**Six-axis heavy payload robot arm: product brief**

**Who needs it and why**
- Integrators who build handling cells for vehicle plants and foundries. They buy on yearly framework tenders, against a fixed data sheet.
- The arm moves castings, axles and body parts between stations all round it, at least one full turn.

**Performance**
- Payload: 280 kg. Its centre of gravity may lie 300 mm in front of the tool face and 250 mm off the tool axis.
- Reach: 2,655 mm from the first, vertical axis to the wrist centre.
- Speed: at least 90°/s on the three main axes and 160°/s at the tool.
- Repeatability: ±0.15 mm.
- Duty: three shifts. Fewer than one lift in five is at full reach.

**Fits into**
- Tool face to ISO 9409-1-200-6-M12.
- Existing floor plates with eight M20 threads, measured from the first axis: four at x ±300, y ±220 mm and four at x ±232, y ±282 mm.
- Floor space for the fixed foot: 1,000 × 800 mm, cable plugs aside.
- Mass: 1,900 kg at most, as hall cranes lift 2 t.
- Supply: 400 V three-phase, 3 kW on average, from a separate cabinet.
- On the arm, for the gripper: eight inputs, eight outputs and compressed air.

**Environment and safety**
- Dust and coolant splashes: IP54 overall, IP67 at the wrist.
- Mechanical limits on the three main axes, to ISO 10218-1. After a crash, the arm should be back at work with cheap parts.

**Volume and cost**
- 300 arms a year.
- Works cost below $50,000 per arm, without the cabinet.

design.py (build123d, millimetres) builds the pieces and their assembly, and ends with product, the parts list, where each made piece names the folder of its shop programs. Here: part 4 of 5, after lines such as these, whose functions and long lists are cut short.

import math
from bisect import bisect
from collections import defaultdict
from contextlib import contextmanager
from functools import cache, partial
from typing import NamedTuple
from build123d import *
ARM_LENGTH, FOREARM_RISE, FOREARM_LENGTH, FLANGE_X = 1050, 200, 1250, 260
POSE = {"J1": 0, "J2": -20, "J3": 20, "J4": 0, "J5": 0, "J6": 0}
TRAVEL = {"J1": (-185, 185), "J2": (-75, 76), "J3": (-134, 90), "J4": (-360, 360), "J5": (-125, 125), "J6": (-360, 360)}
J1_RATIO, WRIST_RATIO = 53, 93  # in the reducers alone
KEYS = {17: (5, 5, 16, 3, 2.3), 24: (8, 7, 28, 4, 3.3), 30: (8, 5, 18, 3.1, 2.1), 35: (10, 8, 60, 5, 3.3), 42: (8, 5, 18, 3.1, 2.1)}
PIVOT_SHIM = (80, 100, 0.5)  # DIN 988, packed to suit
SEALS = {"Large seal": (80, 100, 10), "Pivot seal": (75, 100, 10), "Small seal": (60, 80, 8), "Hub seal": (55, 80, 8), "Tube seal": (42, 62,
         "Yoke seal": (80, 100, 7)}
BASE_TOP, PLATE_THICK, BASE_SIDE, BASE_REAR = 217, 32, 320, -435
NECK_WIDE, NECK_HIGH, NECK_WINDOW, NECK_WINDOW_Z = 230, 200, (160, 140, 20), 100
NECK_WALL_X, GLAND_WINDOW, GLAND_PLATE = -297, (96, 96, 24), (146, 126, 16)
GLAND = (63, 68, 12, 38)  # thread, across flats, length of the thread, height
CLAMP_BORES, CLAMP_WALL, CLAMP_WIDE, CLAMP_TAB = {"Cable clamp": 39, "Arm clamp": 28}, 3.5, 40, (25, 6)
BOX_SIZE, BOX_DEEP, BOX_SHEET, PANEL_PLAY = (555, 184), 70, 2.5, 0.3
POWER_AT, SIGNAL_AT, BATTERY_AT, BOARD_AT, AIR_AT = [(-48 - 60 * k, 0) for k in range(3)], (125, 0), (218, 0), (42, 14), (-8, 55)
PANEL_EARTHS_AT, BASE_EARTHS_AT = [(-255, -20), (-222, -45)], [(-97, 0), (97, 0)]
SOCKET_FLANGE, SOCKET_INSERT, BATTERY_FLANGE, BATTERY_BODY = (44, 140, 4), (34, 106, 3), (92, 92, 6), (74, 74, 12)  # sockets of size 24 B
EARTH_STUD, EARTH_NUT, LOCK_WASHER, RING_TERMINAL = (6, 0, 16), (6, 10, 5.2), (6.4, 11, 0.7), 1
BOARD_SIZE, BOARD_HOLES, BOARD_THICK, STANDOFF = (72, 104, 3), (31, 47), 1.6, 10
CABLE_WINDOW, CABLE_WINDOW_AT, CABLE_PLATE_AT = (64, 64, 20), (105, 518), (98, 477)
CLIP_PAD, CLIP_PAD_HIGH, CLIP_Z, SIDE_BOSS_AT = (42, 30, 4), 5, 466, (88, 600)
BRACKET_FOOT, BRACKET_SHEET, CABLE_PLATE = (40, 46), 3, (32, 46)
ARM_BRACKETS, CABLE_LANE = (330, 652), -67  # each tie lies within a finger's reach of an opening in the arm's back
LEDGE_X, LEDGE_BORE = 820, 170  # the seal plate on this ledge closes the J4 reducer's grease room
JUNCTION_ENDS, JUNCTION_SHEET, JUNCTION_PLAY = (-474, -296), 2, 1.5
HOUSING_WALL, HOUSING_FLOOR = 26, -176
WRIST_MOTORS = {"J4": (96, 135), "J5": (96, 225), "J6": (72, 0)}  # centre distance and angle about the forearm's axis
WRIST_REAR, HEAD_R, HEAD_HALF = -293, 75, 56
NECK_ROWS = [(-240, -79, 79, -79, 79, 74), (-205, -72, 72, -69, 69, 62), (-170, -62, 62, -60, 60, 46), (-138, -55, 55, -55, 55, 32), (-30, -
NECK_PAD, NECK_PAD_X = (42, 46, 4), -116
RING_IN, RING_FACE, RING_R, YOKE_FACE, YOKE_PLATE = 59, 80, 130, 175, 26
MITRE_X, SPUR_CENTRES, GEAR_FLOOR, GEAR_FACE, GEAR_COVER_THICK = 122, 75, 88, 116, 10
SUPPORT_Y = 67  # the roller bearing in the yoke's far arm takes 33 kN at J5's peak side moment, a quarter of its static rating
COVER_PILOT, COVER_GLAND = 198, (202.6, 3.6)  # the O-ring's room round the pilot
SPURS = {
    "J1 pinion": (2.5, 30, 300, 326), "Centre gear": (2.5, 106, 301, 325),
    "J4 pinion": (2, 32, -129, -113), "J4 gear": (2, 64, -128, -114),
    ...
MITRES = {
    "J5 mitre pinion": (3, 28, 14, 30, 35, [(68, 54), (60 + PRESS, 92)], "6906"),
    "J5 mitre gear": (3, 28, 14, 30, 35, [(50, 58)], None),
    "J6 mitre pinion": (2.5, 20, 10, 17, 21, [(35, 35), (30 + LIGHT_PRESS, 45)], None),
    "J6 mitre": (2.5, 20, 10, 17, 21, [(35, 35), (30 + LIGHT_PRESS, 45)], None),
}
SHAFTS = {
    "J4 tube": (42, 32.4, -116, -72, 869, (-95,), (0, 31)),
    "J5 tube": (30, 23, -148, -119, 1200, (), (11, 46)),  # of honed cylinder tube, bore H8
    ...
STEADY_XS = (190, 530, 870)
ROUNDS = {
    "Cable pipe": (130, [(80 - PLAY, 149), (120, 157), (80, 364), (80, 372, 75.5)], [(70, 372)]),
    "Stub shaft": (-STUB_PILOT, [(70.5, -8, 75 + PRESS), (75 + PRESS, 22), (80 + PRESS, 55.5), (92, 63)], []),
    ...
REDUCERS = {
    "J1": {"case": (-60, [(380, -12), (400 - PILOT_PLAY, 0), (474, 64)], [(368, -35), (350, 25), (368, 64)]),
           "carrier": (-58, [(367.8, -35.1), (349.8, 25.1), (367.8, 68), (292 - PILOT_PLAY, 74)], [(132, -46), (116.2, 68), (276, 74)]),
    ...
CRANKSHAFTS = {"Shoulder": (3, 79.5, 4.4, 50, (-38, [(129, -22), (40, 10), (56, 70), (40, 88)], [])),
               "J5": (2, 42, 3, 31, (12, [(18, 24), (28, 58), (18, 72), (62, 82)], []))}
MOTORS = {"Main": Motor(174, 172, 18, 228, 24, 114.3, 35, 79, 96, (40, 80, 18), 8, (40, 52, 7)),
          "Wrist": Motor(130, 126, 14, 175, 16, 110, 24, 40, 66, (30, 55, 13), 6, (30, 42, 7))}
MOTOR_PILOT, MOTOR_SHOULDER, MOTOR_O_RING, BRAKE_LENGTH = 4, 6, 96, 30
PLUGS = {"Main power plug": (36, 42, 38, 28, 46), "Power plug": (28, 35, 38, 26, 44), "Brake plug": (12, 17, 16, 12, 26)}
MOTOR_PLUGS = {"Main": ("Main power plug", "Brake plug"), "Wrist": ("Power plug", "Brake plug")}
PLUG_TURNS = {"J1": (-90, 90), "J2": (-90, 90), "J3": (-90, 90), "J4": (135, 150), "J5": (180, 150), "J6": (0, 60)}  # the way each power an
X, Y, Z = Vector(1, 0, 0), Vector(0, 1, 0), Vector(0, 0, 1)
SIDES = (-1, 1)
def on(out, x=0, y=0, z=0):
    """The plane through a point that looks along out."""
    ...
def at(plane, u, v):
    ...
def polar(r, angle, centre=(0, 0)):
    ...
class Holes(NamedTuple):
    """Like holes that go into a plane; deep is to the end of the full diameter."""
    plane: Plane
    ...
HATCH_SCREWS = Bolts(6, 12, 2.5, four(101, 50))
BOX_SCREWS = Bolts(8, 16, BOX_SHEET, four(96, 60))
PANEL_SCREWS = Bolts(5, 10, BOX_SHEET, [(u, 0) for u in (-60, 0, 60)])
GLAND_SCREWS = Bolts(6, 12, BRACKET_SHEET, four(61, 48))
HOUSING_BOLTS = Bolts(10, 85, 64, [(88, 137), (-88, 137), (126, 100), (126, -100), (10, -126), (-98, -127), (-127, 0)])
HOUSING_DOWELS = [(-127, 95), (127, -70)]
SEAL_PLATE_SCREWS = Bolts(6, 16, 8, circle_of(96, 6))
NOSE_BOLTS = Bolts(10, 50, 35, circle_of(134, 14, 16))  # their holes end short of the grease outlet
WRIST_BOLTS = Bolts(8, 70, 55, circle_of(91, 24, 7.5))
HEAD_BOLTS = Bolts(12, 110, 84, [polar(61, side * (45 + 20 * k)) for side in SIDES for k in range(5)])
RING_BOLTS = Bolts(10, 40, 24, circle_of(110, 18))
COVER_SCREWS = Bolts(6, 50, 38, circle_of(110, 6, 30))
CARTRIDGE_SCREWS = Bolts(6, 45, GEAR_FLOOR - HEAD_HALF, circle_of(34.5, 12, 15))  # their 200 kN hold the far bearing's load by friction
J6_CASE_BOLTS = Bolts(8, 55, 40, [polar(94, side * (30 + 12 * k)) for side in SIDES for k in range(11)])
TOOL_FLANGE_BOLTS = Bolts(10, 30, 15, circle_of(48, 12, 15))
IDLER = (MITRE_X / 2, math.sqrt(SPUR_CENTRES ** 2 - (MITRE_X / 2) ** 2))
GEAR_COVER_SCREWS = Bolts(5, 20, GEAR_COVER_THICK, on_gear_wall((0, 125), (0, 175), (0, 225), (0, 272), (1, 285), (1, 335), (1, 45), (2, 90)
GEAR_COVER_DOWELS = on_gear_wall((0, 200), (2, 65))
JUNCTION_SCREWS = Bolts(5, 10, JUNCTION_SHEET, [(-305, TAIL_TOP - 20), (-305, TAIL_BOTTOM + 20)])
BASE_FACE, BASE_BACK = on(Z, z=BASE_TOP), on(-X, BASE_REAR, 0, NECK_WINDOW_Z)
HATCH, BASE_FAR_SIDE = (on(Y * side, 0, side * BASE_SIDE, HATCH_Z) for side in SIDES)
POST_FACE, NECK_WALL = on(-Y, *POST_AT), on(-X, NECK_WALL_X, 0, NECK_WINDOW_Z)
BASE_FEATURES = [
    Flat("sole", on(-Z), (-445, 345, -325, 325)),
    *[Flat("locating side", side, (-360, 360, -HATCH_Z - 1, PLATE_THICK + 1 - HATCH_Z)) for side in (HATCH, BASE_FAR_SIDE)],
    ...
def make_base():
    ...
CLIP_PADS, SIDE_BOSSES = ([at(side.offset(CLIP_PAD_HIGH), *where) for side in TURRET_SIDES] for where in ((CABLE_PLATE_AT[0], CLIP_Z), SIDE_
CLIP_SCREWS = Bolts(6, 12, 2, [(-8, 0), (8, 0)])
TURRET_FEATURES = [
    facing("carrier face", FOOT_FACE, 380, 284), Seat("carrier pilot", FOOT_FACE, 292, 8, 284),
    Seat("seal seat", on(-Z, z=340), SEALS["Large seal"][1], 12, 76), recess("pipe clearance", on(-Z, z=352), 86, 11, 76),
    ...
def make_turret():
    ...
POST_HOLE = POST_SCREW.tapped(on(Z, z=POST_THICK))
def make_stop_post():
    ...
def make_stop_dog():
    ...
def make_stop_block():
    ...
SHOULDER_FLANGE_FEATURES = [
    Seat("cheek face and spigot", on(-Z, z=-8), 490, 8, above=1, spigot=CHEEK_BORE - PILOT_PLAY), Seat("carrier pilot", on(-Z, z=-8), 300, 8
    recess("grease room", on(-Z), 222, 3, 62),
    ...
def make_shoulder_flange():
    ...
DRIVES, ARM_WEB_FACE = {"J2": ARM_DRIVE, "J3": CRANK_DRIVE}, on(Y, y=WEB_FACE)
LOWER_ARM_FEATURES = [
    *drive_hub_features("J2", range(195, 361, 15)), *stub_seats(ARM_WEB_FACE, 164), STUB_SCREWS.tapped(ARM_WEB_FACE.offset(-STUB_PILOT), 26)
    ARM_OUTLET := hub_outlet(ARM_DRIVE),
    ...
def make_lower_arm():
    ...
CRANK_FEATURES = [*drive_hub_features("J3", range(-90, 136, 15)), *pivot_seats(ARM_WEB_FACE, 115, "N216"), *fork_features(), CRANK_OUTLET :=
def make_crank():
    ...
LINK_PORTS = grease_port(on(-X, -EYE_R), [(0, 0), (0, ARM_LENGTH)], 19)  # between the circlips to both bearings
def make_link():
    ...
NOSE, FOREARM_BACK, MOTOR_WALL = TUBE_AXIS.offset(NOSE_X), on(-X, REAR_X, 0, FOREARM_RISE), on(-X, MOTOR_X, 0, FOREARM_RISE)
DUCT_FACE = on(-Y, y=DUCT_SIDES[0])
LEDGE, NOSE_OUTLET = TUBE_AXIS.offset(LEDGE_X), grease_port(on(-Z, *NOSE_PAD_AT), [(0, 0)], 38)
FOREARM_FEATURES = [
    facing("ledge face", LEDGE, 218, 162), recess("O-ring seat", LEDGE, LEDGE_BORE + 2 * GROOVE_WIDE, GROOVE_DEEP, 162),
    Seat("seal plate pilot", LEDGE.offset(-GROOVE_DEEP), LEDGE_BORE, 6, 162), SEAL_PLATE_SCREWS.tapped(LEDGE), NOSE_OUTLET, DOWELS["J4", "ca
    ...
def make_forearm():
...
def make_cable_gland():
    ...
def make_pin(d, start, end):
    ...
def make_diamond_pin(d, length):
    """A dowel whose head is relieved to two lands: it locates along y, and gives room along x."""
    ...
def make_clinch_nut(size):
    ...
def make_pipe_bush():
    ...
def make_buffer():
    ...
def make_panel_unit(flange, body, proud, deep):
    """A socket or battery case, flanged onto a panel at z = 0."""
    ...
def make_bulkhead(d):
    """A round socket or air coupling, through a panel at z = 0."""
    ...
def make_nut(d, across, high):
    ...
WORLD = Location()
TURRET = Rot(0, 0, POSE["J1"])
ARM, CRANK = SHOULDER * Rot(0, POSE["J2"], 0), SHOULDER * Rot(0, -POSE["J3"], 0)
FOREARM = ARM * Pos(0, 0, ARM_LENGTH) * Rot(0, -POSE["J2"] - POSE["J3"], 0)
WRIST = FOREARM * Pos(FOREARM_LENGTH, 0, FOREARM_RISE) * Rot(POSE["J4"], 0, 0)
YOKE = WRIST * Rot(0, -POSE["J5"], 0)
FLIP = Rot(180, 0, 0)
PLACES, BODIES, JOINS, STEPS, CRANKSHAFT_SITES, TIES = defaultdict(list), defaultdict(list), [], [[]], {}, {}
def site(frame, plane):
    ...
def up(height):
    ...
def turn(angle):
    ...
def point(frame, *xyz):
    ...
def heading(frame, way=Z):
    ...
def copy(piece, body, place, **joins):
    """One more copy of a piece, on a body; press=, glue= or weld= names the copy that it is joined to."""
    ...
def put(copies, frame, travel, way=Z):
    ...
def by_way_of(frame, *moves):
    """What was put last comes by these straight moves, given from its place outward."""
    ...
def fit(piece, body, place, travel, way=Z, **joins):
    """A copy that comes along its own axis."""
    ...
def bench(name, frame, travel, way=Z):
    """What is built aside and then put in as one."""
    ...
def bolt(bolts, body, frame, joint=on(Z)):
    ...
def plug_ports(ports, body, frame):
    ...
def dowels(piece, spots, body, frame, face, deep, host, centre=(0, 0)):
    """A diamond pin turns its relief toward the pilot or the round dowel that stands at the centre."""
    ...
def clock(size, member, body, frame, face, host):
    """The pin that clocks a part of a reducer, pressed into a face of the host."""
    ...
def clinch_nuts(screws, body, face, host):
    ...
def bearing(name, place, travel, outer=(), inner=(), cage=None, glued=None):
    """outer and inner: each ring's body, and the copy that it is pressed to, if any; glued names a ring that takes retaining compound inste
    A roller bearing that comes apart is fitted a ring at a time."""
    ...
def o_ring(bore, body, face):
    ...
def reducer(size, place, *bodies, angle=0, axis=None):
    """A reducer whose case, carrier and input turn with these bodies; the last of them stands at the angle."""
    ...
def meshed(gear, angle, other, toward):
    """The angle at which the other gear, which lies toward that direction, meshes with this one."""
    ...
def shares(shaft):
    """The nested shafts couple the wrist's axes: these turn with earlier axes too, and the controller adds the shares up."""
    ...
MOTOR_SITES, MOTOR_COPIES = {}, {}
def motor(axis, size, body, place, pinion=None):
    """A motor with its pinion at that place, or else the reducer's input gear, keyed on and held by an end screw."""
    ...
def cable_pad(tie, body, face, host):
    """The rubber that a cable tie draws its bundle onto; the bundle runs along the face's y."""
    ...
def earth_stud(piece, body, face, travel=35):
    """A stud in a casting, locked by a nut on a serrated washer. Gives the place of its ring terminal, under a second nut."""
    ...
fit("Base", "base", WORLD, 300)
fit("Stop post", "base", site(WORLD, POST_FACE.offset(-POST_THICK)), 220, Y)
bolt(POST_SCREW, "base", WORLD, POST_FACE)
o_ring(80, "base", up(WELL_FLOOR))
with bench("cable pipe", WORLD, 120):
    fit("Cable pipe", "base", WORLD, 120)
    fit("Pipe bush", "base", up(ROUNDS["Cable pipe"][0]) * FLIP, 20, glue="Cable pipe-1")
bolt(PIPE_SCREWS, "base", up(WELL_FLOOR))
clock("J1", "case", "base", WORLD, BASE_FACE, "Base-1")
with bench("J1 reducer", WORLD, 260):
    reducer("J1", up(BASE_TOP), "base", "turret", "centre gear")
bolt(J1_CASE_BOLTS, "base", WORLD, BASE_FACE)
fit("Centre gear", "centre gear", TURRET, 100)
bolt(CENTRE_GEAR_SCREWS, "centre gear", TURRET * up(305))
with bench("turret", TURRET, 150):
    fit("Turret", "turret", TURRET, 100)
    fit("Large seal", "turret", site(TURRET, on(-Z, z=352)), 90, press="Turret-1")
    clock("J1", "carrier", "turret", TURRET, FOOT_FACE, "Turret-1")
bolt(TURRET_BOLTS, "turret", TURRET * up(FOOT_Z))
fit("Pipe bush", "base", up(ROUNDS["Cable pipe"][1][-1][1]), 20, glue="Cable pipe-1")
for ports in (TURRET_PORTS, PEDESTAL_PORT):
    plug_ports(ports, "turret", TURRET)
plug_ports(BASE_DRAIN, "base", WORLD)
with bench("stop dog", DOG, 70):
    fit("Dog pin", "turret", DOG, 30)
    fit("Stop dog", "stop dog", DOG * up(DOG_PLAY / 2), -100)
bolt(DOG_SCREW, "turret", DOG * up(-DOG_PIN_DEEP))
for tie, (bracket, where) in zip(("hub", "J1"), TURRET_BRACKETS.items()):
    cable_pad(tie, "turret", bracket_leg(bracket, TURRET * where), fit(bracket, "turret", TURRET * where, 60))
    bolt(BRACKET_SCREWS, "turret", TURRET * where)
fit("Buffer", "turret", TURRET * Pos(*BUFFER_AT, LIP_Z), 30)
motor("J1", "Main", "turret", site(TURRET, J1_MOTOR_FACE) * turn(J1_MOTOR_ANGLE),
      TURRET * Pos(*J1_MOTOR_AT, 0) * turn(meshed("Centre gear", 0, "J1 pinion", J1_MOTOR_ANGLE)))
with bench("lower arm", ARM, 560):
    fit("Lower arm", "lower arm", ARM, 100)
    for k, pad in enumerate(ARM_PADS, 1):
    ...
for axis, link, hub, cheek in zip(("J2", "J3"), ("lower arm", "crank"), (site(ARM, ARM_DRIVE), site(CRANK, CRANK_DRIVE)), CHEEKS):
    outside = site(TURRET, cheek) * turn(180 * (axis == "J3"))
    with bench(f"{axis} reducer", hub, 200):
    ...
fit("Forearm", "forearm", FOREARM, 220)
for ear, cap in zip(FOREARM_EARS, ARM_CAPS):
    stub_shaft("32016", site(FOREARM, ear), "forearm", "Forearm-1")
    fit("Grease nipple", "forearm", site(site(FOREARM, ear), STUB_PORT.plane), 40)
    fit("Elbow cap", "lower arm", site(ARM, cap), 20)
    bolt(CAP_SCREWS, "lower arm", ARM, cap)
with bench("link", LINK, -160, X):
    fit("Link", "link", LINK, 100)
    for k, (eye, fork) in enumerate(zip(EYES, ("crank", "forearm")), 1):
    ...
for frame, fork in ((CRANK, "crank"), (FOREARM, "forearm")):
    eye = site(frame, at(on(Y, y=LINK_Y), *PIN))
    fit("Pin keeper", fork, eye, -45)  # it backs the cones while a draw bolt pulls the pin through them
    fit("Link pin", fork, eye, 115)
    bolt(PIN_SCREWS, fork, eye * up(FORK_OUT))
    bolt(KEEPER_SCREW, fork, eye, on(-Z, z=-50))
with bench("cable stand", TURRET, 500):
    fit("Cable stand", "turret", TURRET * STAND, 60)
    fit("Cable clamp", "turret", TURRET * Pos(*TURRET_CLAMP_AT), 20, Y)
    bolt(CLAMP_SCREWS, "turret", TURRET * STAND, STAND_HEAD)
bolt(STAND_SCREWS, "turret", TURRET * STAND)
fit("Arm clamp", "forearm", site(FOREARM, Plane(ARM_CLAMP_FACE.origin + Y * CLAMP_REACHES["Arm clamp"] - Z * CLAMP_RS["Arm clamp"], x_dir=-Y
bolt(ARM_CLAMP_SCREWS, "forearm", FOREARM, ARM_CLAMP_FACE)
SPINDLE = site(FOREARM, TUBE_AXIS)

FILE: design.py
def key(shaft, k, body, place):
    d, *_, keys, _ = SHAFTS[shaft]
    fit("Key {}x{}x{}".format(*KEYS[d]), body, site(place, key_seat(d, keys[k])), 8)


fit("Hub seal", "forearm", SPINDLE * up(-78) * FLIP, 70, press="Forearm-1")
with bench("J4 shaft", SPINDLE, -1450):
    fit("J4 gear", "J4 shaft", SPINDLE, 50, press="J4 tube-1")
    bearing("6012", SPINDLE * up(-108), 50, ("forearm", "Forearm-1"), ("J4 shaft", "J4 gear-1"), glued="outer")
    with bench("J4 tube", SPINDLE, 60):
        fit("J4 tube", "J4 shaft", SPINDLE, 50)
        key("J4 tube", 0, "J4 shaft", SPINDLE)
o_ring(LEDGE_BORE, "forearm", site(FOREARM, LEDGE))
with bench("seal plate", SPINDLE, 90):
    fit("Seal plate", "forearm", SPINDLE, 50)
    fit("Tube seal", "forearm", SPINDLE * up(LEDGE_X - 2), 20, press="Seal plate-1")
bolt(SEAL_PLATE_SCREWS, "forearm", FOREARM, LEDGE)
plug_ports(NOSE_OUTLET, "forearm", FOREARM)
clock("J4", "case", "forearm", FOREARM, NOSE, "Forearm-1")
with bench("J4 reducer", SPINDLE, 120):
    reducer("J4", site(FOREARM, NOSE), "forearm", "wrist", "J4 shaft")
    plug_ports(J4_INLET, "forearm", site(FOREARM, NOSE))
    bearing("6906", site(FOREARM, NOSE.offset(69)), 20, ("wrist", "J4 reducer carrier-1"), ("J5 shaft", "J5 tube-1"), glued="inner")
bolt(NOSE_BOLTS, "forearm", FOREARM, NOSE)
with bench("J5 shaft", SPINDLE, -1450):
    fit("J5 tube", "J5 shaft", SPINDLE, 50)
    bearing("6906", SPINDLE * up(ROUNDS["J4 gear"][0]), -40, ("J4 shaft",), ("J5 shaft", "J5 tube-1"))
    fit("J5 gear", "J5 shaft", SPINDLE, -40, glue="J5 tube-1")
with bench("J6 shaft", SPINDLE, -1450):
    fit("J6 shaft", "J6 shaft", SPINDLE, 50)
    bearing("6903", SPINDLE * up(ROUNDS["J5 gear"][0]), -40, ("J5 shaft",), ("J6 shaft", "J6 shaft-1"))
    key("J6 shaft", 0, "J6 shaft", SPINDLE)
    fit("J6 gear", "J6 shaft", SPINDLE, -40, press="J6 shaft-1")
    bearing("6903", SPINDLE * up(HOUSING_FLOOR - 7), -20, ("forearm",), ("J6 shaft", "J6 shaft-1"))
    for x in STEADY_XS:
        bearing("6703", SPINDLE * up(x), FOREARM_LENGTH - x, ("J5 shaft",), ("J6 shaft", "J6 shaft-1"), glued="inner")
dowels("Dowel 8x20", HOUSING_DOWELS[:1], "forearm", FOREARM, FOREARM_BACK, 10, "Forearm-1")
dowels("Diamond pin 8x20", HOUSING_DOWELS[1:], "forearm", FOREARM, FOREARM_BACK, 10, "Forearm-1", HOUSING_DOWELS[0])
with bench("gear housing", SPINDLE, -90):
    fit("Gear housing", "forearm", FOREARM, 50)
    for ports in HOUSING_PORTS:
        plug_ports(ports, "forearm", FOREARM)
bolt(HOUSING_BOLTS, "forearm", FOREARM, FOREARM_BACK)
for axis, (centres, angle) in WRIST_MOTORS.items():
    motor(axis, "Wrist", "forearm", site(FOREARM, WRIST_MOTOR_FACES[axis]) * turn(180 if axis == "J6" else -90),
          SPINDLE * Pos(*polar(centres, angle), 0) * turn(meshed(f"{axis} gear", 0, f"{axis} pinion", angle)))

# ---- the wrist body, whose mitre pinions slide onto the splines
NECK = site(WRIST, on(-X))
with bench("wrist body", NECK, -300):
    fit("J5 mitre pinion", "J5 shaft", NECK, 50)
    for z in (54, 72):
        bearing("6012", NECK * up(z), 50, ("wrist", "Wrist body-1"), ("J5 shaft", "J5 mitre pinion-1"), glued="outer")
    with bench("J6 mitre pinion", NECK, -30):  # its bearing is pressed on first, and slides into the J5 pinion's nose in retaining compound
        fit("J6 mitre pinion", "J6 shaft", NECK, 30)
        bearing("6906", NECK * up(35), 30, ("J5 shaft", "J5 mitre pinion-1"), ("J6 shaft", "J6 mitre pinion-1"), shares("J6 shaft"), "outer")
    fit("Wrist body", "wrist", WRIST, 300, X)
    for ports in (HEAD_PORTS, NECK_VENT):
        plug_ports(ports, "wrist", WRIST)
    clock("J4", "carrier", "wrist", WRIST, WRIST_BACK, "Wrist body-1")
    fit("Neck spacer", "wrist", site(WRIST, on(X)), -220)
    for side in SIDES:
        fit("Neck pad", "wrist", site(WRIST, on(Z * side, NECK_PAD_X, 0, side * NECK_ROWS[-1][4])), 20, glue="Wrist body-1")
for side in SIDES:
    bolt(WRIST_BOLTS._replace(spots=[s for s in WRIST_BOLTS.spots if side * s[0] > 0]), "wrist", WRIST, on(X, WRIST_REAR))
    by_way_of(WRIST, X * (WRIST_BOLTS.length + 10), Y * side * 150)

# ---- yoke, J5 and J6
HALF_PITCH = {name: 180 / sizes[1] for name, sizes in MITRES.items()}
IDLER_ANGLE = math.degrees(math.atan2(IDLER[1], IDLER[0]))
SPUR_ANGLES = [HALF_PITCH["J6 mitre"]]
for toward in (-IDLER_ANGLE, IDLER_ANGLE):
    SPUR_ANGLES.append(meshed("Wrist spur", SPUR_ANGLES[-1], "Wrist spur", toward))
REAR_CROSS, IDLER_SITE, FRONT_CROSS = (site(YOKE, at(on(Y), *s)) * turn(angle) for s, angle in zip(((0, 0), IDLER, (MITRE_X, 0)), SPUR_ANGLES))
fit("Wrist yoke", "yoke", YOKE, 260, X)
clock("J5", "case", "yoke", YOKE, RING, "Wrist yoke-1")
clock("J5", "carrier", "wrist", WRIST, HEAD_NEAR, "Wrist body-1")
with bench("J5 reducer", WRIST, -120, Y):
    reducer("J5", site(WRIST, HEAD_NEAR), "yoke", "wrist", "J5 input", angle=HALF_PITCH["J5 mitre gear"], axis="J5")
    fit("J5 mitre gear", "J5 input", site(WRIST, on(-Y)) * turn(HALF_PITCH["J5 mitre gear"]), -40, press="J5 reducer input-1")
bolt(HEAD_BOLTS, "wrist", WRIST, HEAD_NEAR)
bolt(RING_BOLTS, "yoke", YOKE, RING)
COVER = site(YOKE, RING.offset(35))
fit(f"O-ring {COVER_PILOT - 1}", "yoke", COVER * up(COVER_GLAND[1] / 2), 40, press="J5 reducer case-1")  # stretched over the pilot
fit("Wrist cover", "yoke", COVER, 60)
bolt(COVER_SCREWS, "yoke", COVER)
plug_ports(COVER_PORT, "yoke", COVER)
fit("Yoke seal", "yoke", site(YOKE, on(Y, y=RING_IN + 0.5)), 70, press="Wrist yoke-1")
for k, (body, carrier, cross, x) in enumerate((("rear cross shaft", "wrist", REAR_CROSS, 0), ("front cross shaft", "yoke", FRONT_CROSS, MITRE_X)), 1):
    with bench(body, cross, 110):
        fit("Cross shaft", body, cross, 50)
        key("Cross shaft", 0, body, cross)
        bearing("6906", cross * up(35), 90, (carrier,), (body, fit("J6 mitre", body, cross, -40, press=f"Cross shaft-{k}")))
        cartridge = fit("Mitre cartridge", carrier, site(YOKE, on(Y, x)), 90)
        if carrier == "wrist":
            bearing("NCF2916", site(YOKE, on(Y, y=SUPPORT_Y)), -70, ("yoke", "Wrist yoke-1"), ("wrist", cartridge), glued="outer")
        bearing("6903", cross * up(GEAR_FLOOR - 7), 40, (carrier,), (body, f"Cross shaft-{k}"))
        key("Cross shaft", 1, body, cross)
    bolt(CARTRIDGE_SCREWS, carrier, YOKE, on(Y, x, HEAD_HALF))
    fit("Wrist spur", body, cross, 40, glue=f"Cross shaft-{k}")
with bench("idler", IDLER_SITE, 60):
    fit("Idler shaft", "idler", IDLER_SITE, 20)
    fit("Wrist spur", "idler", IDLER_SITE, 50, press="Idler shaft-1")
    for z, way_in in ((GEAR_FLOOR - 7, -20), (GEAR_FACE - 2, 20)):
        bearing("6903", IDLER_SITE * up(z), way_in, ("yoke",), ("idler", "Idler shaft-1"))
dowels("Dowel 5x16", GEAR_COVER_DOWELS[:1], "yoke", YOKE, GEAR_SIDE, 8, "Wrist yoke-1")
dowels("Diamond pin 5x16", GEAR_COVER_DOWELS[1:], "yoke", YOKE, GEAR_SIDE, 8, "Wrist yoke-1", GEAR_COVER_DOWELS[0])
fit("Gear cover", "yoke", YOKE, 30, Y)
bolt(GEAR_COVER_SCREWS, "yoke", YOKE, GEAR_SIDE)
clock("J6", "case", "yoke", YOKE, YOKE_FRONT, "Wrist yoke-1")
J6_INPUT_ANGLE = HALF_PITCH["J6 mitre"] - SPUR_ANGLES[-1]
TOOL = site(YOKE, on(X, FLANGE_X)) * turn(POSE["J6"])
with bench("J6 reducer", YOKE, 80, X):
    reducer("J6", site(YOKE, YOKE_FRONT), "yoke", "flange", "J6 input", angle=J6_INPUT_ANGLE)
    clock("J6", "carrier", "flange", TOOL, TOOL_FLANGE_BACK, "J6 reducer carrier-1")
    # The carrier covers the input's far end, so the mitre slides onto its key in retaining compound; its thrust holds it on the shoulder
    fit("J6 mitre", "J6 input", site(YOKE, on(X, MITRE_X)) * turn(J6_INPUT_ANGLE), -40, glue="J6 reducer input-1")
bolt(J6_CASE_BOLTS, "yoke", YOKE, YOKE_FRONT)
for ports in (GEAR_COVER_PORTS, *YOKE_PORTS):
    plug_ports(ports, "yoke", YOKE)
fit("Tool flange", "flange", TOOL, 30)
bolt(TOOL_FLANGE_BOLTS, "flange", TOOL, TOOL_FLANGE_BACK)


# ---- boxes, sockets and plugs
def bulkhead(piece, d, body, face, thick):
    name = fit(piece, body, face, 30)
    fit(f"Lock nut M{d}", body, face * up(-thick) * FLIP, 20)
    return name


MOTOR_SIZES = {axis: "Wrist" if axis in WRIST_MOTORS else "Main" for axis in POSE}
PLUG_SITES = {}
for axis, size in MOTOR_SIZES.items():
    for plug, angle in zip(MOTOR_PLUGS[size], PLUG_TURNS[axis]):
        where = site(MOTOR_SITES[axis], motor_sockets(size)[plug]) * turn(angle)
        PLUG_SITES[axis, plug] = fit(plug, "forearm" if size == "Wrist" else "turret", where, 12), where
for axis, pad in zip(DRIVES, CLIP_PADS):
    plate = site(TURRET, at(pad.offset(CLIP_SCREWS.grip), 0, CABLE_PLATE_AT[1] - CLIP_Z)) * FLIP * turn(180 * (axis == "J2"))
    with bench(f"{axis} cable plate", plate, -60):
        cable_pad(f"{axis} window", "turret", site(plate, on(Y, 0, CABLE_PLATE[1] / 2, 20)), fit("Cable plate", "turret", plate, 20))
    bolt(CLIP_SCREWS, "turret", TURRET, pad)
BOX = site(WORLD, BASE_BACK)
PANEL = site(WORLD, on(X, BASE_REAR - BOX_DEEP - BOX_SHEET, 0, NECK_WINDOW_Z))
GLAND_SITE = site(WORLD, NECK_WALL)
with bench("gland plate", GLAND_SITE, 190):
    fit("Gland plate", "base", GLAND_SITE, 20)
    bulkhead("Cable gland", GLAND[0], "base", GLAND_SITE * FLIP, BRACKET_SHEET)
bolt(GLAND_SCREWS, "base", GLAND_SITE)
with bench("connector box", BOX, 60):
    fit("Connector box", "base", BOX, 60)
    for end in BOX_ENDS:
        clinch_nuts(PANEL_SCREWS, "base", site(BOX, end.offset(-BOX_SHEET)) * FLIP, "Connector box-1")
bolt(BOX_SCREWS, "base", BOX)
BASE_EARTHS = [earth_stud("Base earth stud", "base", BOX * Pos(*where, BOX_SHEET)) for where in BASE_EARTHS_AT]
HARNESS_AFTER = BODIES["base"][-1]
with bench("connector panel", PANEL, -300):
    fit("Connector panel", "base", PANEL, 50)
    for piece, where in (*[("Power socket", place) for place in POWER_AT], ("Signal socket", SIGNAL_AT), ("Battery case", BATTERY_AT)):
        screws = BATTERY_SCREWS if where == BATTERY_AT else SOCKET_SCREWS
        clinch_nuts(screws, "base", PANEL * Pos(*where, BOX_SHEET), "Connector panel-1")
        fit(piece, "base", site(PANEL, on(-Z, *where)), 70)
        bolt(screws, "base", PANEL, on(-Z, *where))
    bulkhead("Air coupling", 16, "base", site(PANEL, on(-Z, *AIR_AT)), BOX_SHEET)
    put([copy("Standoff", "base", PANEL * Pos(*BOARD_AT) * Pos(*s), press="Connector panel-1") for s in BOARD_SCREWS.spots], PANEL, -20)
    fit("Encoder board", "base", PANEL * Pos(*BOARD_AT, STANDOFF), 30)
    bolt(BOARD_SCREWS, "base", PANEL * Pos(*BOARD_AT, STANDOFF))
    for where in PANEL_EARTHS_AT:
        fit("Earth stud", "base", PANEL * Pos(*where), -20, press="Connector panel-1")
        fit("Lock washer", "base", PANEL * Pos(*where, BOX_SHEET), 20)
        fit("Earth nut", "base", PANEL * Pos(*where, BOX_SHEET + LOCK_WASHER[2] + RING_TERMINAL), 20)
for end in BOX_ENDS:
    bolt(PANEL_SCREWS, "base", BOX, end.offset(PANEL_PLAY))
fit("Hatch cover", "base", site(WORLD, HATCH), 30)
bolt(HATCH_SCREWS, "base", WORLD, HATCH)
JUNCTION_SITE = site(FOREARM, JUNCTION)
with bench("junction box", FOREARM, -150, X):
    fit("Junction box", "forearm", JUNCTION_SITE, 50)
    clinch_nuts(SOCKET_PLATE_SCREWS, "forearm", site(JUNCTION_SITE, JUNCTION_BACK.offset(-JUNCTION_SHEET)) * FLIP, "Junction box-1")
    fit("Junction box side", "forearm", JUNCTION_SITE * up(JUNCTION_DEEP), 20, weld="Junction box-1")  # TIG, along three edges
bolt(JUNCTION_SCREWS, "forearm", FOREARM, DUCT_FACE)
SOCKET_PLATE = site(JUNCTION_SITE, JUNCTION_BACK)
with bench("socket plate", SOCKET_PLATE, 60):  # plug and hose are drawn out through the box's back, and connected in the open
    fit("Socket plate", "forearm", SOCKET_PLATE, 20)
    bulkhead("User socket", 25, "forearm", SOCKET_PLATE * Pos(*USER_SOCKET_AT, JUNCTION_SHEET), JUNCTION_SHEET)
    bulkhead("Air coupling", 16, "forearm", SOCKET_PLATE * Pos(*USER_AIR_AT, JUNCTION_SHEET), JUNCTION_SHEET)
bolt(SOCKET_PLATE_SCREWS, "forearm", SOCKET_PLATE)

# ================================================================ wiring
# The cabinet, with its six amplifiers, six brake outputs and the two-channel stop circuit that cuts both, plugs into the connector panel.
#   400 V three-phase from each amplifier, on single cores; each power socket serves one main motor and one wrist motor:
#     to J1-J3 (22 A holding at full reach, 73 A peak) by 100 A poles, AWG8 and a 92 A plug; to J4-J6 (9 A, 25 A peak) by 40 A poles, AWG14 and a 46 A plug
#   earth: each power socket's frame on 10 mm2 to a stud of its own, in the base or on the panel; a pole to each motor, whose bare flange earths
#     turret and forearm; 4 mm2 from a second stud in the base to one in the lower arm, which has no motor and holds only the wrist's AWG14
#   90 V 0.5 A from each brake output: power socket to the brake on 2x0.5
#   5 V 0.9 A and a serial pair for each encoder: signal socket to the encoder board, and on to each encoder on screened 6x0.14
#   6 V 1.2 mA from the battery: fused on the board, to the encoders in the same cables
#   24 V 0.7 A, eight inputs and eight outputs: signal socket to the user socket on three 6x0.14; air beside them in an 8 mm hose
# The leads to the panel lie in service loops in the base's neck, so that it comes 140 mm off, clear of the box, with all of them plugged.
# Every other end is a sealed plug, a fitting or a ring terminal, and the harness is renewed as one, with its gland plate and the sockets' clip-in modules.
# Between gland and clamp the trunk lies loose and greased, so that each core twists by itself. The 525 mm that rise through J1 take 352 degrees a metre;
# no cable there is over 5 mm across, and all are made for 360.
def encoder_nets(axis):
    return ["+5V", "0V", f"{axis}_D+", f"{axis}_D-", "+6V", "SCREEN"]


BOARD_PLUGS = {  # place on the board, and nets by pin
    **{axis: ((30 * (k % 2) - 15, 15 * (k // 2) - 28), encoder_nets(axis)) for k, axis in enumerate(POSE)},
    "J7": ((0, 19), ["+5V", "0V", *[net for axis in POSE for net in encoder_nets(axis)[2:4]], "BAT_SENSE", "SCREEN"]),
    "J8": ((-16, 38), ["BAT", "0V"]),
}
USER_NETS = ["+24V", "0V_IO", *[f"R{way}{k}" for way in "IO" for k in range(1, 9)]]
CORE_COLOURS = ["red", "black", "white", "brown", "yellow", "grey", "blue", "green", "pink", "violet"] * 2
PHASES = {"U": "brown", "V": "black", "W": "grey", "PE": "green-yellow"}
POWER_WIRES = {"Main": ("AWG8", 22), "Wrist": ("AWG14", 9)}  # size, amps
ARM_TRUNK_R, BRANCH_R = 14, 10
# Free length of each run, by the hold or end that it leads to
CUT_LENGTHS = {
    "power 1": 330, "power 2": 345, "power 3": 380, "in and out": 350, "air in": 330, **{f"board {axis}": 340 for axis in POSE}, "board J7": 110, "board J8": 185,
    "base earth 1": 240, "base earth 2": 155, "panel earth 1": 185, "panel earth 2": 120, "arm earth": 115,
    "base": 58, "turret": 855, "hub": 455, "arm 1": 825, "arm 2": 327, "duct": 620, "user": 330, "air out": 385, "wrist": 140,
    "J1": 512, "J1 power": 105, "J1 brake": 100, "J1 encoder": 265,
    "J2 window": 440, "J2": 252, "J2 power": 220, "J2 brake": 240, "J2 encoder": 305,
    "J3 window": 420, "J3": 252, "J3 power": 220, "J3 brake": 200, "J3 encoder": 305,
    "J4 power": 245, "J4 brake": 210, "J4 encoder": 300, "J5 power": 142, "J5 brake": 72, "J5 encoder": 270, "J6 power": 210, "J6 brake": 220, "J6 encoder": 280,
}


def hold(frame, xyz, along, **by):
    return {**by, "at": point(frame, *xyz), "along": heading(frame, along)}


def wire_end(host, by, frame, xyz=(0, 0, 0), out=Z, **more):
    return {"on": host, "by": by, "at": point(frame, *xyz), "out": heading(frame, out), **more}


def tied(name, radius, along=Y):
    """A cable tie round a bundle, its pad and the bracket under it."""
    face, host = TIES[name]
    return hold(face, (0, 0, radius), along, tie=host)


def run(start, end, *points, cover=None):
    via = [start, CUT_LENGTHS[end], *points, end]
    return {"via": via, "cover": cover} if cover else via


def cable(kind, d, start, end, nets, amps, first_pin=1, far_pin=1):
    return {"kind": kind, "d": d, "from": start, "to": end,
            "cores": [[net, str(first_pin + k), str(far_pin + k), colour, 0 if net in ("PE", "SCREEN") else amps] for k, (net, colour) in enumerate(zip(nets, CORE_COLOURS))]}


def contacts(host, frame, middle, rows, columns, pitch):
    x, y, z = middle
    grid = [(x + pitch * (i - (columns - 1) / 2), y + pitch * (j - (rows - 1) / 2), z) for j in range(rows) for i in range(columns)]
    return wire_end(host, "ferrule", frame, middle, pins={str(k): point(frame, *p) for k, p in enumerate(grid, 1)})


ENDS = {
    **{f"power {k}": contacts(f"Power socket-{k}", PANEL, (u, -28, 16), 3, 4, 8) for k, (u, _) in enumerate(POWER_AT, 1)},
    "signal": contacts("Signal socket-1", PANEL, (SIGNAL_AT[0], 25, 16), 4, 4, 5),
    "in and out": contacts("Signal socket-1", PANEL, (SIGNAL_AT[0], -25, 16), 5, 4, 5),
    "battery": wire_end("Battery case-1", "lead", PANEL, (BATTERY_AT[0] - BATTERY_BODY[0] / 2, 20, 50), -X),
    **{f"frame {k}": wire_end(f"Power socket-{k}", "ferrule", PANEL, (u - 10, 46, 16)) for k, (u, _) in enumerate(POWER_AT, 1)},
    **{f"panel earth {k}": wire_end(f"Earth stud-{k}", "ring M6", PANEL, (*where, BOX_SHEET + LOCK_WASHER[2]), out, row=heading(PANEL))
       for k, (where, out) in enumerate(zip(PANEL_EARTHS_AT, (Y, Y)), 1)},
    **{f"base earth {k}": wire_end(f"Base earth stud-{k}", "ring M6", place, out=out, row=heading(place)) for k, (place, out) in enumerate(zip(BASE_EARTHS, (-X, -X)), 1)},
    "arm earth": wire_end("Arm earth stud-1", "ring M6", ARM_EARTH, out=Y, row=heading(ARM_EARTH)),
    "air in": wire_end("Air coupling-1", "fitting", PANEL, (*AIR_AT, 14)),
    "air out": wire_end("Air coupling-2", "fitting", PLACES["Air coupling"][1] * FLIP, (0, 0, 14)),
    "user": wire_end("User socket-1", "M23 19", PLACES["User socket"][0] * FLIP, (0, 0, 14)),
    **{f"board {ref}": {"board": "Encoder board-1", "ref": ref, "keyed": "numbered sleeve and lead length"} for ref in BOARD_PLUGS},
}
for end in ("power 1", "power 2", "power 3", "in and out", "air in", "base earth 2", *[f"board {axis}" for axis in POSE]):
    ENDS[end]["fitted_in_place"] = True  # the harness maker threads the trunk through its gland before he finishes these ends
HOLDS = {
    "panel": hold(WORLD, (NECK_WALL_X - 45, 0, NECK_WINDOW_Z), X),
    "base": hold(PLACES["Cable gland"][0], (0, 0, 13), Z, by="Cable gland-1"),
    **{name: hold(PLACES[clamp][0], (0, 0, 0), Z, by=f"{clamp}-1") for name, clamp in zip(("turret", "duct"), CLAMP_BORES)},
    **{name: tied(name, ARM_TRUNK_R) for name in ("hub", "arm 1", "arm 2")},
    "J1": tied("J1", BRANCH_R),
    "wrist": hold(FOREARM, (-255, -125, 75), (-0.3, -0.7, 1)),
}
RUNS = [
    *[run("panel", f"power {k}", cover="ties") for k in (1, 2, 3)], run("panel", "in and out"), run("panel", "air in"),
    *[run("panel", f"board {axis}", [-415, 20, 120], [-385, 35, 160], [-345, 55, 125], [-385, 55, 85]) for axis in POSE],
    run("panel", "base earth 2"), run("arm 1", "arm earth"), run("panel", "base"),
    run("base", "turret", [-90, 0, 72], [-8, 0, 140], [-8, 0, 260], [0, 0, 420]),
    # The J1 and J3 motors' branches go down to the hub, and keep under and beside the paths of crank and link
    run("turret", "hub", point(TURRET, 55, -70, 760), point(TURRET, 112, -68, 690), cover="ties"),
    run("hub", "J1", *[point(TURRET, *p) for p in ((20, -60, 388), (-90, -30, 388), (-225, -10, 440))], cover="sleeve"),
    run("hub", "J3 window", point(TURRET, 85, 10, 388), point(TURRET, 90, 130, 440), cover="sleeve"),
    run("turret", "J2 window", point(TURRET, 30, -110, 750), point(TURRET, 70, -160, 660), cover="sleeve"),
    run("turret", "arm 1", point(TURRET, 110, CABLE_LANE, 815), point(ARM, -20, CABLE_LANE, 20), cover="braid"), run("arm 1", "arm 2", cover="braid"),
    run("arm 2", "duct", point(ARM, 20, CABLE_LANE + 5, 900), point(FOREARM, -30, CABLE_LANE, -25), cover="braid"),
    run("duct", "user", *[point(FOREARM, *p) for p in ((-260, -75, 20), (-375, -62, 34), (-385, -60, -40), (-310, -100, -35), (-340, -95, 10))]),
    run("duct", "air out", *[point(FOREARM, *p) for p in ((-250, -70, -30), (-320, -115, 30), (-390, -118, 25), (-385, -95, -45))]),
    run("duct", "wrist", point(FOREARM, -235, -103, 42), cover="sleeve"),
]
for axis, side in zip(DRIVES, SIDES):
    HOLDS[f"{axis} window"] = tied(f"{axis} window", BRANCH_R, -Y)
    HOLDS[axis] = hold(TURRET, (205, side * 400, 660), (1, side * 0.4, 0.7))
    RUNS.append(run(f"{axis} window", axis, cover="sleeve"))
CABLES, WIRES = [], [["PE", "base earth 2.1", "arm earth.1", "4 mm2 green-yellow flex"]]
for k, (axis, size) in enumerate(MOTOR_SIZES.items()):
    frame, *_, cap = MOTOR_COPIES[axis]
    socket, pair = f"power {k % 3 + 1}", k // 3
    for end, by, plug in zip(("power", "brake"), ("M40 4", "M12 2"), MOTOR_PLUGS[size]):
        (drawn, where), (_, _, high, _, long) = PLUG_SITES[axis, plug], PLUGS[plug]
        ENDS[f"{axis} {end}"] = wire_end(frame, by, where, (long, 0, high), X, drawn=drawn, keyed="numbered sleeve and lead length")
    ENDS[f"{axis} encoder"] = wire_end(cap, "M12 8", site(MOTOR_SITES[axis], motor_sockets(size)["encoder"]), keyed="numbered sleeve and lead length")
    RUNS += [run(axis if axis in HOLDS else "wrist", f"{axis} {end}", cover="sleeve" * (end == "power")) for end in ("power", "brake", "encoder")]
    gauge, amps = POWER_WIRES[size]
    WIRES += [[phase if phase == "PE" else f"{axis}_{phase}", f"{socket}.{4 * pair + pin}", f"{axis} power.{pin}", f"{gauge} {colour} flex 600 V", amps * (phase != "PE")]
              for pin, (phase, colour) in enumerate(PHASES.items(), 1)]
    CABLES += [cable("2x0.5 robot cable", 5, socket, f"{axis} brake", [f"{axis}_BK+", f"{axis}_BK-"], 0.5, 9 + 2 * pair),
               cable("6x0.14 screened robot cable", 5, f"board {axis}", f"{axis} encoder", encoder_nets(axis), 0.15)]
CABLES += [cable("6x0.14 robot cable", 4.5, "in and out", "user", USER_NETS[k:k + 6], 0.2, k + 1, k + 1) for k in range(0, len(USER_NETS), 6)]
CABLES.append({"kind": "PU hose 8x5", "d": 8, "from": "air in", "to": "air out"})
BONDS = [("frame 1", "base earth 1"), ("frame 2", "panel earth 1"), ("frame 3", "panel earth 2")]
PANEL_RUNS = [*[run(*bond) for bond in BONDS], run("battery", "board J8"), run("signal", "board J7", cover="twisted")]
PANEL_WIRES = [*[["PE", f"{start}.1", f"{end}.1", "10 mm2 green-yellow flex"] for start, end in BONDS],
               ["BAT", "battery.1", "board J8.1", "AWG24 red", 0.01], ["0V", "battery.2", "board J8.2", "AWG24 black", 0.01],
               *[[net, f"signal.{k}", f"board J7.{k}", f"AWG24 {colour}", 0.9 if k < 3 else 0.02]
                 for k, (net, colour) in enumerate(zip(BOARD_PLUGS["J7"][1], CORE_COLOURS), 1)]]
PANEL_ENDS = {end: ENDS.pop(end) for end in ("battery", "board J8", "signal", "board J7", *[end for bond in BONDS for end in bond])}
HARNESSES = [{"name": "Arm", "after": HARNESS_AFTER, "ends": ENDS, "holds": HOLDS, "runs": RUNS, "wires": WIRES, "cables": CABLES},
             {"name": "Panel", "after": HARNESS_AFTER, "ends": PANEL_ENDS, "holds": {}, "runs": PANEL_RUNS, "wires": PANEL_WIRES}]


def copies(name, piece):
    return [place * piece for place in PLACES[name]]


if __name__ == "__main__":
    assembly = Compound(children=[
        *copies("Base", make_base()),  # Base
        *copies("O-ring 80", make_o_ring(80)),  # O-ring 80
        *copies("Cable pipe", make_cable_pipe()),  # Cable pipe
        *copies("Pipe bush", make_pipe_bush()),  # Pipe bush
        *copies("Screw M6x16", make_screw(6, 16)),  # Screw M6x16
        *copies("J1 reducer case", make_reducer("J1", "case")),  # J1 reducer case
        *copies("J1 reducer carrier", make_reducer("J1", "carrier")),  # J1 reducer carrier
        *copies("J1 reducer input", make_reducer("J1", "input")),  # J1 reducer input
        *copies("O-ring 405", make_o_ring(405)),  # O-ring 405
        *copies("O-ring 300", make_o_ring(300)),  # O-ring 300
        *copies("Screw M12x70", make_screw(12, 70)),  # Screw M12x70
        *copies("Centre gear", make_centre_gear()),  # Centre gear
        *copies("Screw M8x30", make_screw(8, 30)),  # Screw M8x30
        *copies("Turret", make_turret()),  # Turret
        *copies("Large seal", make_seal(*SEALS["Large seal"])),  # Large seal
        *copies("Pivot seal", make_seal(*SEALS["Pivot seal"])),  # Pivot seal
        *copies("Screw M16x100", make_screw(16, 100)),  # Screw M16x100
        *copies("Screw plug", make_screw_plug()),  # Screw plug
        *copies("Short bracket", make_short_bracket()),  # Short bracket
        *copies("Screw M6x10", make_screw(6, 10)),  # Screw M6x10
        *copies("Long bracket", make_long_bracket()),  # Long bracket
        *copies("Buffer", make_buffer()),  # Buffer
        *copies("Stop dog", make_stop_dog()),  # Stop dog
        *copies("Dog pin", make_dog_pin()),  # Dog pin
        *copies("Stop post", make_stop_post()),  # Stop post
        *copies("Cable stand", make_cable_stand()),  # Cable stand
        *copies("Cable clamp", make_clamp("Cable clamp")),  # Cable clamp
        *copies("Cable pad", make_cable_pad()),  # Cable pad
        *copies("Screw M6x45", make_screw(6, 45)),  # Screw M6x45
        *copies("Main motor frame", make_motor_frame("Main")),  # Main motor frame
        *copies("Main motor stator", make_motor_stator("Main")),  # Main motor stator
        *copies("Main motor rotor", make_motor_rotor("Main")),  # Main motor rotor
        *copies("Main motor bearing", make_ring(*MOTORS["Main"].bearing)),  # Main motor bearing
        *copies("Main motor seal", make_seal(*MOTORS["Main"].seal)),  # Main motor seal
        *copies("Main motor brake", make_ring(25.2, MOTORS["Main"].across - 24, BRAKE_LENGTH)),  # Main motor brake
        *copies("Main motor encoder", make_encoder()),  # Main motor encoder
        *copies("Main motor cap", make_motor_cap("Main")),  # Main motor cap
        *copies("O-ring 96", make_o_ring(96)),  # O-ring 96
        *copies("J1 pinion", make_j1_pinion()),  # J1 pinion
        *copies("Main end washer", make_ring(9, 45, 3)),  # Main end washer
        *copies("Screw M8x20", make_screw(8, 20)),  # Screw M8x20
        *copies("Screw M12x35", make_screw(12, 35)),  # Screw M12x35
        *copies("Lower arm", make_lower_arm()),  # Lower arm
        *copies("Arm bracket", make_arm_bracket()),  # Arm bracket
        *copies("Clinch nut M6", make_clinch_nut(6)),  # Clinch nut M6
        *copies("Screw M6x35", make_screw(6, 35)),  # Screw M6x35
        *copies("Bearing 32016 outer", make_bearing("32016", "outer")),  # Bearing 32016 outer
        *copies("Bearing 32016 cage", make_bearing("32016", "cage")),  # Bearing 32016 cage
        *copies("Bearing 32016 inner", make_bearing("32016", "inner")),  # Bearing 32016 inner
        *copies("Crank", make_crank()),  # Crank
        *copies("Bearing N216 outer", make_bearing("N216", "outer")),  # Bearing N216 outer
        *copies("Bearing N216 cage", make_bearing("N216", "cage")),  # Bearing N216 cage
        *copies("Bearing N216 inner", make_bearing("N216", "inner")),  # Bearing N216 inner
        *copies("Stop block", make_stop_block()),  # Stop block
        *copies("Linkage stop", make_linkage_stop()),  # Linkage stop
        *copies("Arm earth stud", make_pin(6, -30, 0)),  # Arm earth stud
        *copies("Grease nipple", make_grease_nipple()),  # Grease nipple
        *copies("Pivot shim", make_ring(*PIVOT_SHIM)),  # Pivot shim
        *copies("Stub shaft", make_stub_shaft()),  # Stub shaft
        *copies("Screw M12x100", make_screw(12, 100)),  # Screw M12x100
        *copies("Shoulder reducer case", make_reducer("Shoulder", "case")),  # Shoulder reducer case
        *copies("Shoulder reducer carrier", make_reducer("Shoulder", "carrier")),  # Shoulder reducer carrier
        *copies("Shoulder reducer crankshaft", make_crankshaft("Shoulder")),  # Shoulder reducer crankshaft
        *copies("O-ring 326", make_o_ring(326)),  # O-ring 326
        *copies("O-ring 230", make_o_ring(230)),  # O-ring 230
        *copies("Diamond pin 10x36", make_diamond_pin(10, 36)),  # Diamond pin 10x36
        *copies("Shoulder flange", make_shoulder_flange()),  # Shoulder flange
        *copies("Screw M16x55", make_screw(16, 55)),  # Screw M16x55
        *copies("Screw M16x65", make_screw(16, 65)),  # Screw M16x65
        *copies("Shoulder reducer input", make_reducer("Shoulder", "input")),  # Shoulder reducer input
        *copies("Screw M8x60", make_screw(8, 60)),  # Screw M8x60
        *copies("Forearm", make_forearm()),  # Forearm
        *copies("Elbow cap", make_elbow_cap()),  # Elbow cap
        *copies("Screw M6x12", make_screw(6, 12)),  # Screw M6x12
        *copies("Link", make_link()),  # Link
        *copies("Circlip", make_circlip()),  # Circlip
        *copies("Link shim", make_link_shim()),  # Link shim
        *copies("Bearing 32010 outer", make_bearing("32010", "outer")),  # Bearing 32010 outer
        *copies("Bearing 32010 cage", make_bearing("32010", "cage")),  # Bearing 32010 cage
        *copies("Bearing 32010 inner", make_bearing("32010", "inner")),  # Bearing 32010 inner
        *copies("Small seal", make_seal(*SEALS["Small seal"])),  # Small seal
        *copies("Hub seal", make_seal(*SEALS["Hub seal"])),  # Hub seal
        *copies("Tube seal", make_seal(*SEALS["Tube seal"])),  # Tube seal
        *copies("Link pin", make_link_pin()),  # Link pin
        *copies("Pin keeper", make_pin_keeper()),  # Pin keeper
        *copies("Arm clamp", make_clamp("Arm clamp")),  # Arm clamp
        *copies("Bearing 6012 outer", make_bearing("6012", "outer")),  # Bearing 6012 outer
        *copies("Bearing 6012 cage", make_bearing("6012", "cage")),  # Bearing 6012 cage
        *copies("Bearing 6012 inner", make_bearing("6012", "inner")),  # Bearing 6012 inner
        *copies("J4 tube", make_j4_tube()),  # J4 tube
        *copies("Key 8x5x18", make_key(30)),  # Key 8x5x18
        *copies("J4 gear", make_j4_gear()),  # J4 gear
        *copies("Bearing 6906 outer", make_bearing("6906", "outer")),  # Bearing 6906 outer
        *copies("Bearing 6906 cage", make_bearing("6906", "cage")),  # Bearing 6906 cage
        *copies("Bearing 6906 inner", make_bearing("6906", "inner")),  # Bearing 6906 inner
        *copies("J5 tube", make_j5_tube()),  # J5 tube
        *copies("J5 gear", make_j5_gear()),  # J5 gear
        *copies("Seal plate", make_seal_plate()),  # Seal plate
        *copies("O-ring 170", make_o_ring(170)),  # O-ring 170
        *copies("J6 shaft", make_j6_shaft()),  # J6 shaft
        *copies("Key 5x5x16", make_key(17)),  # Key 5x5x16
        *copies("J6 gear", make_j6_gear()),  # J6 gear
        *copies("Bearing 6903 outer", make_bearing("6903", "outer")),  # Bearing 6903 outer
        *copies("Bearing 6903 cage", make_bearing("6903", "cage")),  # Bearing 6903 cage
        *copies("Bearing 6903 inner", make_bearing("6903", "inner")),  # Bearing 6903 inner
        *copies("Bearing 6703 outer", make_bearing("6703", "outer")),  # Bearing 6703 outer
        *copies("Bearing 6703 cage", make_bearing("6703", "cage")),  # Bearing 6703 cage
        *copies("Bearing 6703 inner", make_bearing("6703", "inner")),  # Bearing 6703 inner
        *copies("Dowel 8x20", make_pin(8, 0, 20)),  # Dowel 8x20
        *copies("Diamond pin 8x20", make_diamond_pin(8, 20)),  # Diamond pin 8x20
        *copies("Gear housing", make_gear_housing()),  # Gear housing
        *copies("Screw M10x85", make_screw(10, 85)),  # Screw M10x85
        *copies("Wrist motor frame", make_motor_frame("Wrist")),  # Wrist motor frame
        *copies("Wrist motor stator", make_motor_stator("Wrist")),  # Wrist motor stator
        *copies("Wrist motor rotor", make_motor_rotor("Wrist")),  # Wrist motor rotor
        *copies("Wrist motor bearing", make_ring(*MOTORS["Wrist"].bearing)),  # Wrist motor bearing
        *copies("Wrist motor seal", make_seal(*MOTORS["Wrist"].seal)),  # Wrist motor seal
        *copies("Wrist motor brake", make_ring(25.2, MOTORS["Wrist"].across - 24, BRAKE_LENGTH)),  # Wrist motor brake
        *copies("Wrist motor encoder", make_encoder()),  # Wrist motor encoder
        *copies("Wrist motor cap", make_motor_cap("Wrist")),  # Wrist motor cap
        *copies("J4 pinion", make_j4_pinion()),  # J4 pinion
        *copies("Wrist end washer", make_ring(6.6, 32, 3)),  # Wrist end washer
        *copies("Screw M6x20", make_screw(6, 20)),  # Screw M6x20
        *copies("J5 pinion", make_j5_pinion()),  # J5 pinion
        *copies("J6 pinion", make_j6_pinion()),  # J6 pinion
        *copies("J4 reducer case", make_reducer("J4", "case")),  # J4 reducer case
        *copies("J4 reducer carrier", make_reducer("J4", "carrier")),  # J4 reducer carrier
        *copies("J4 reducer input", make_reducer("J4", "input")),  # J4 reducer input
        *copies("O-ring 244", make_o_ring(244)),  # O-ring 244
        *copies("O-ring 164", make_o_ring(164)),  # O-ring 164
        *copies("Screw M10x50", make_screw(10, 50)),  # Screw M10x50
        *copies("J5 mitre pinion", make_mitre("J5 mitre pinion")),  # J5 mitre pinion
        *copies("J6 mitre pinion", make_mitre("J6 mitre pinion")),  # J6 mitre pinion
        *copies("J6 mitre", make_mitre("J6 mitre")),  # J6 mitre
        *copies("Wrist body", make_wrist_body()),  # Wrist body
        *copies("Neck spacer", make_neck_spacer()),  # Neck spacer
        *copies("Neck pad", make_neck_pad()),  # Neck pad
        *copies("Screw M8x70", make_screw(8, 70)),  # Screw M8x70
        *copies("Wrist yoke", make_wrist_yoke()),  # Wrist yoke
        *copies("J5 reducer case", make_reducer("J5", "case")),  # J5 reducer case
        *copies("J5 reducer carrier", make_reducer("J5", "carrier")),  # J5 reducer carrier
        *copies("J5 reducer input", make_reducer("J5", "input")),  # J5 reducer input
        *copies("J5 reducer crankshaft", make_crankshaft("J5")),  # J5 reducer crankshaft
        *copies("O-ring 198", make_o_ring(198)),  # O-ring 198
        *copies("J5 mitre gear", make_mitre("J5 mitre gear")),  # J5 mitre gear
        *copies("Screw M12x110", make_screw(12, 110)),  # Screw M12x110
        *copies("Screw M10x40", make_screw(10, 40)),  # Screw M10x40
        *copies("O-ring 197", make_o_ring(197)),  # O-ring 197
        *copies("Wrist cover", make_wrist_cover()),  # Wrist cover
        *copies("Screw M6x50", make_screw(6, 50)),  # Screw M6x50
        *copies("Bearing NCF2916 outer", make_bearing("NCF2916", "outer")),  # Bearing NCF2916 outer
        *copies("Bearing NCF2916 cage", make_bearing("NCF2916", "cage")),  # Bearing NCF2916 cage

        *copies("Bearing NCF2916 inner", make_bearing("NCF2916", "inner")),  # Bearing NCF2916 inner
        *copies("Mitre cartridge", make_mitre_cartridge()),  # Mitre cartridge
        *copies("Cross shaft", make_cross_shaft()),  # Cross shaft
        *copies("Yoke seal", make_seal(*SEALS["Yoke seal"])),  # Yoke seal
        *copies("Wrist spur", make_wrist_spur()),  # Wrist spur
        *copies("Idler shaft", make_idler_shaft()),  # Idler shaft
        *copies("Dowel 5x16", make_pin(5, 0, 16)),  # Dowel 5x16
        *copies("Diamond pin 5x16", make_diamond_pin(5, 16)),  # Diamond pin 5x16
        *copies("Gear cover", make_gear_cover()),  # Gear cover
        *copies("Screw M5x20", make_screw(5, 20)),  # Screw M5x20
        *copies("J6 reducer case", make_reducer("J6", "case")),  # J6 reducer case
        *copies("J6 reducer carrier", make_reducer("J6", "carrier")),  # J6 reducer carrier
        *copies("J6 reducer input", make_reducer("J6", "input")),  # J6 reducer input
        *copies("Screw M8x55", make_screw(8, 55)),  # Screw M8x55
        *copies("Tool flange", make_tool_flange()),  # Tool flange
        *copies("Screw M10x30", make_screw(10, 30)),  # Screw M10x30
        *copies("Main power plug", make_plug("Main power plug")),  # Main power plug
        *copies("Power plug", make_plug("Power plug")),  # Power plug
        *copies("Brake plug", make_plug("Brake plug")),  # Brake plug
        *copies("Cable plate", make_cable_plate()),  # Cable plate
        *copies("Gland plate", make_gland_plate()),  # Gland plate
        *copies("Cable gland", make_cable_gland()),  # Cable gland
        *copies("Lock nut M63", make_nut(GLAND[0], 70, 5)),  # Lock nut M63
        *copies("Connector box", make_connector_box()),  # Connector box
        *copies("Clinch nut M5", make_clinch_nut(5)),  # Clinch nut M5
        *copies("Screw M8x16", make_screw(8, 16)),  # Screw M8x16
        *copies("Base earth stud", make_pin(6, -30, 0)),  # Base earth stud
        *copies("Lock washer", make_ring(*LOCK_WASHER)),  # Lock washer
        *copies("Earth nut", make_nut(*EARTH_NUT)),  # Earth nut
        *copies("Connector panel", make_connector_panel()),  # Connector panel
        *copies("Clinch nut M4", make_clinch_nut(4)),  # Clinch nut M4
        *copies("Power socket", make_panel_unit(SOCKET_FLANGE, SOCKET_INSERT, 28, 16)),  # Power socket
        *copies("Screw M4x10", make_screw(4, 10)),  # Screw M4x10
        *copies("Signal socket", make_panel_unit(SOCKET_FLANGE, SOCKET_INSERT, 28, 16)),  # Signal socket
        *copies("Battery case", make_panel_unit(BATTERY_FLANGE, BATTERY_BODY, 14, 58)),  # Battery case
        *copies("Air coupling", make_bulkhead(16)),  # Air coupling
        *copies("Lock nut M16", make_nut(16, 16 + 5, 5)),  # Lock nut M16
        *copies("Standoff", make_ring(3, 4.2, STANDOFF)),  # Standoff
        *copies("Encoder board", make_encoder_board()),  # Encoder board
        *copies("Screw M3x6", make_screw(3, 6)),  # Screw M3x6
        *copies("Earth stud", make_pin(*EARTH_STUD)),  # Earth stud
        *copies("Screw M5x10", make_screw(5, 10)),  # Screw M5x10
        *copies("Hatch cover", make_hatch_cover()),  # Hatch cover
        *copies("Junction box", make_junction_box()),  # Junction box
        *copies("Junction box side", make_junction_box_side()),  # Junction box side
        *copies("Socket plate", make_socket_plate()),  # Socket plate
        *copies("User socket", make_bulkhead(25)),  # User socket
        *copies("Lock nut M25", make_nut(25, 25 + 5, 5)),  # Lock nut M25
    ])

    def made(name, material, finish, features=()):
        threads = [t for f in features if isinstance(f, Holes) for t in f.threads()]
        return {name: {"folder": name.lower().replace(" ", "_"), "material": material, "finish": finish, **({"threads": threads} if threads else {})}}

    def bought(name, sold_as, finish, grams, material="steel", **more):
        return {name: {"bought": sold_as, "finish": finish, "material": material, "grams": grams, **more}}

    def hinge(name, parent, child, frame, way=Z):
        travel = {"range": [end - POSE[name] for end in TRAVEL[name]]} if name in TRAVEL else {}
        return {"name": name, "type": "hinge", "on": parent, "moves": child, "at": point(frame), "axis": heading(frame, way), **travel}

    def summed(shaft, parent, frame):
        names = [*shares(shaft), shaft]
        return [hinge(name, carrier, name, frame) for name, carrier in zip(names, (parent, *names))]

    def geared(follower, driver, times, *copies, **more):
        return {"follows": follower, "drive": driver, "ratio": times, "between": list(copies), **more}

    YELLOW, GREY, BLACK, RED, BLACKENED = "#f8d400 paint", "#3a3a3c paint", "black paint", "#d4161c plastic", "blackened steel"
    IRON, GEAR_STEEL, ALLOY, SHEET = "ductile iron", "case-hardening steel 16MnCr5", "alloy steel 42CrMo4", "steel DC01"
    REDUCER_DATA = {  # sold as, and the grams of case, carrier, input and crankshaft
        "J1": (f"hollow cycloidal reducer {J1_RATIO}:1, 4900 Nm, with main bearings and seal", 37500, 88000, 4000),
        "Shoulder": (f"cycloidal reducer {math.prod(CRANKSHAFTS['Shoulder'][2:4]):.0f}:1, 7000 Nm, with main bearings and seal", 36000, 57000, 1400, 3200),
        "J4": (f"hollow cycloidal reducer {WRIST_RATIO}:1, 2450 Nm, with main bearings and seal", 14500, 24500, 1000),
        "J5": (f"flat cycloidal reducer {WRIST_RATIO}:1, 1960 Nm, with main bearings and seal", 11500, 8300, 900, 430),
        "J6": (f"flat cycloidal reducer {WRIST_RATIO}:1, 1080 Nm, with main bearings and seal", 5500, 6600, 200),
    }
    MOTOR_DATA = {  # sold as, and the grams of frame, stator, rotor, bearing, seal, brake, encoder and cap
        "Main": ("AC servo motor 400 V 5.5 kW, 40 Nm, 115 Nm peak, 4000 rpm, with FKM shaft seal, thermal protector, 90 V brake of 55 Nm and absolute encoder", 7500, 11000, 7000, 370, 12, 3000, 250, 350),
        "Wrist": ("AC servo motor 400 V 2.7 kW, 14 Nm, 40 Nm peak, 4000 rpm, with FKM shaft seal, thermal protector, 90 V brake of 20 Nm and absolute encoder", 3000, 4300, 2400, 120, 9, 1500, 250, 200),
    }
    MOTOR_PARTS = {"frame": BLACK, "stator": "copper", "rotor": "steel", "bearing": "steel", "seal": "black rubber", "brake": BLACKENED, "encoder": "black plastic", "cap": RED}
    BEARING_DATA = {"32016": ("tapered roller", 1270), "32010": ("tapered roller", 370), "N216": ("C3 cylindrical roller", 1500), "6012": ("C3 deep groove ball", 410),
                    "NCF2916": ("C3 full-complement cylindrical roller", 530), "6906": ("C3 sealed ball", 50), "6903": ("C3 sealed ball", 18), "6703": ("C3 sealed ball", 4)}
    piece_list = [
        made("Base", IRON, GREY, BASE_FEATURES), made("Turret", IRON, YELLOW, TURRET_FEATURES), made("Shoulder flange", IRON, YELLOW, SHOULDER_FLANGE_FEATURES),
        made("Lower arm", IRON, YELLOW, LOWER_ARM_FEATURES), made("Crank", IRON, YELLOW, CRANK_FEATURES), made("Link", IRON, YELLOW, [LINK_PORTS]),
        made("Forearm", IRON, YELLOW, FOREARM_FEATURES), made("Gear housing", IRON, YELLOW, GEAR_HOUSING_FEATURES),
        made("Wrist body", IRON, YELLOW, WRIST_BODY_FEATURES), made("Wrist yoke", IRON, YELLOW, WRIST_YOKE_FEATURES),
        made("Wrist cover", "aluminium A356", YELLOW, WRIST_COVER_FEATURES), made("Gear cover", "aluminium 6061-T6", YELLOW, GEAR_COVER_FEATURES),
        *[made(name, ALLOY, BLACKENED, ROUND_HOLES.get(name, ())) for name in ("Stub shaft", "Link pin", "Pin keeper", "Dog pin")],
        *[made(name, "steel C45", BLACKENED, ROUND_HOLES[name]) for name in ("Cable pipe", "Mitre cartridge", "Tool flange")],
        made("Neck spacer", "aluminium 6061-T6", "aluminium"), *[made(name, GEAR_STEEL, "steel") for name in SPURS], *[made(name, ALLOY, "steel") for name in SHAFTS],
        *[made(name, SHEET, GREY, SHEETS[name].holes) for name in ("Connector box", "Connector panel", "Hatch cover", "Gland plate")],
        *[made(name, SHEET, YELLOW, SHEETS[name].holes) for name in ("Short bracket", "Long bracket", "Arm bracket", "Cable plate", "Junction box", "Junction box side", "Socket plate")],
        made("Stop dog", ALLOY, YELLOW), made("Stop post", "structural steel S355", GREY, [POST_HOLE]), made("Cable stand", "mild steel S235", YELLOW),
        *[made(name, "aluminium 1050-H14", "aluminium") for name in ("Stop block", "Linkage stop")], made("Link shim", "steel C45", "steel"),
        made("Seal plate", "aluminium 6061-T6", "aluminium"), made("Elbow cap", SHEET, BLACK), made("Encoder board", "FR4", "green"),
        *[made(name, "rubber NBR", "black rubber") for name in ("Neck pad", "Cable pad")],
        *[bought(f"{size} reducer {member}", sold_as, BLACKENED, mass, threads=[t for f in REDUCER_HOLES.get((size, member), ()) for t in f.threads()])
          for size, (sold_as, *masses) in REDUCER_DATA.items() for member, mass in zip((*REDUCERS[size], "crankshaft"), masses)],
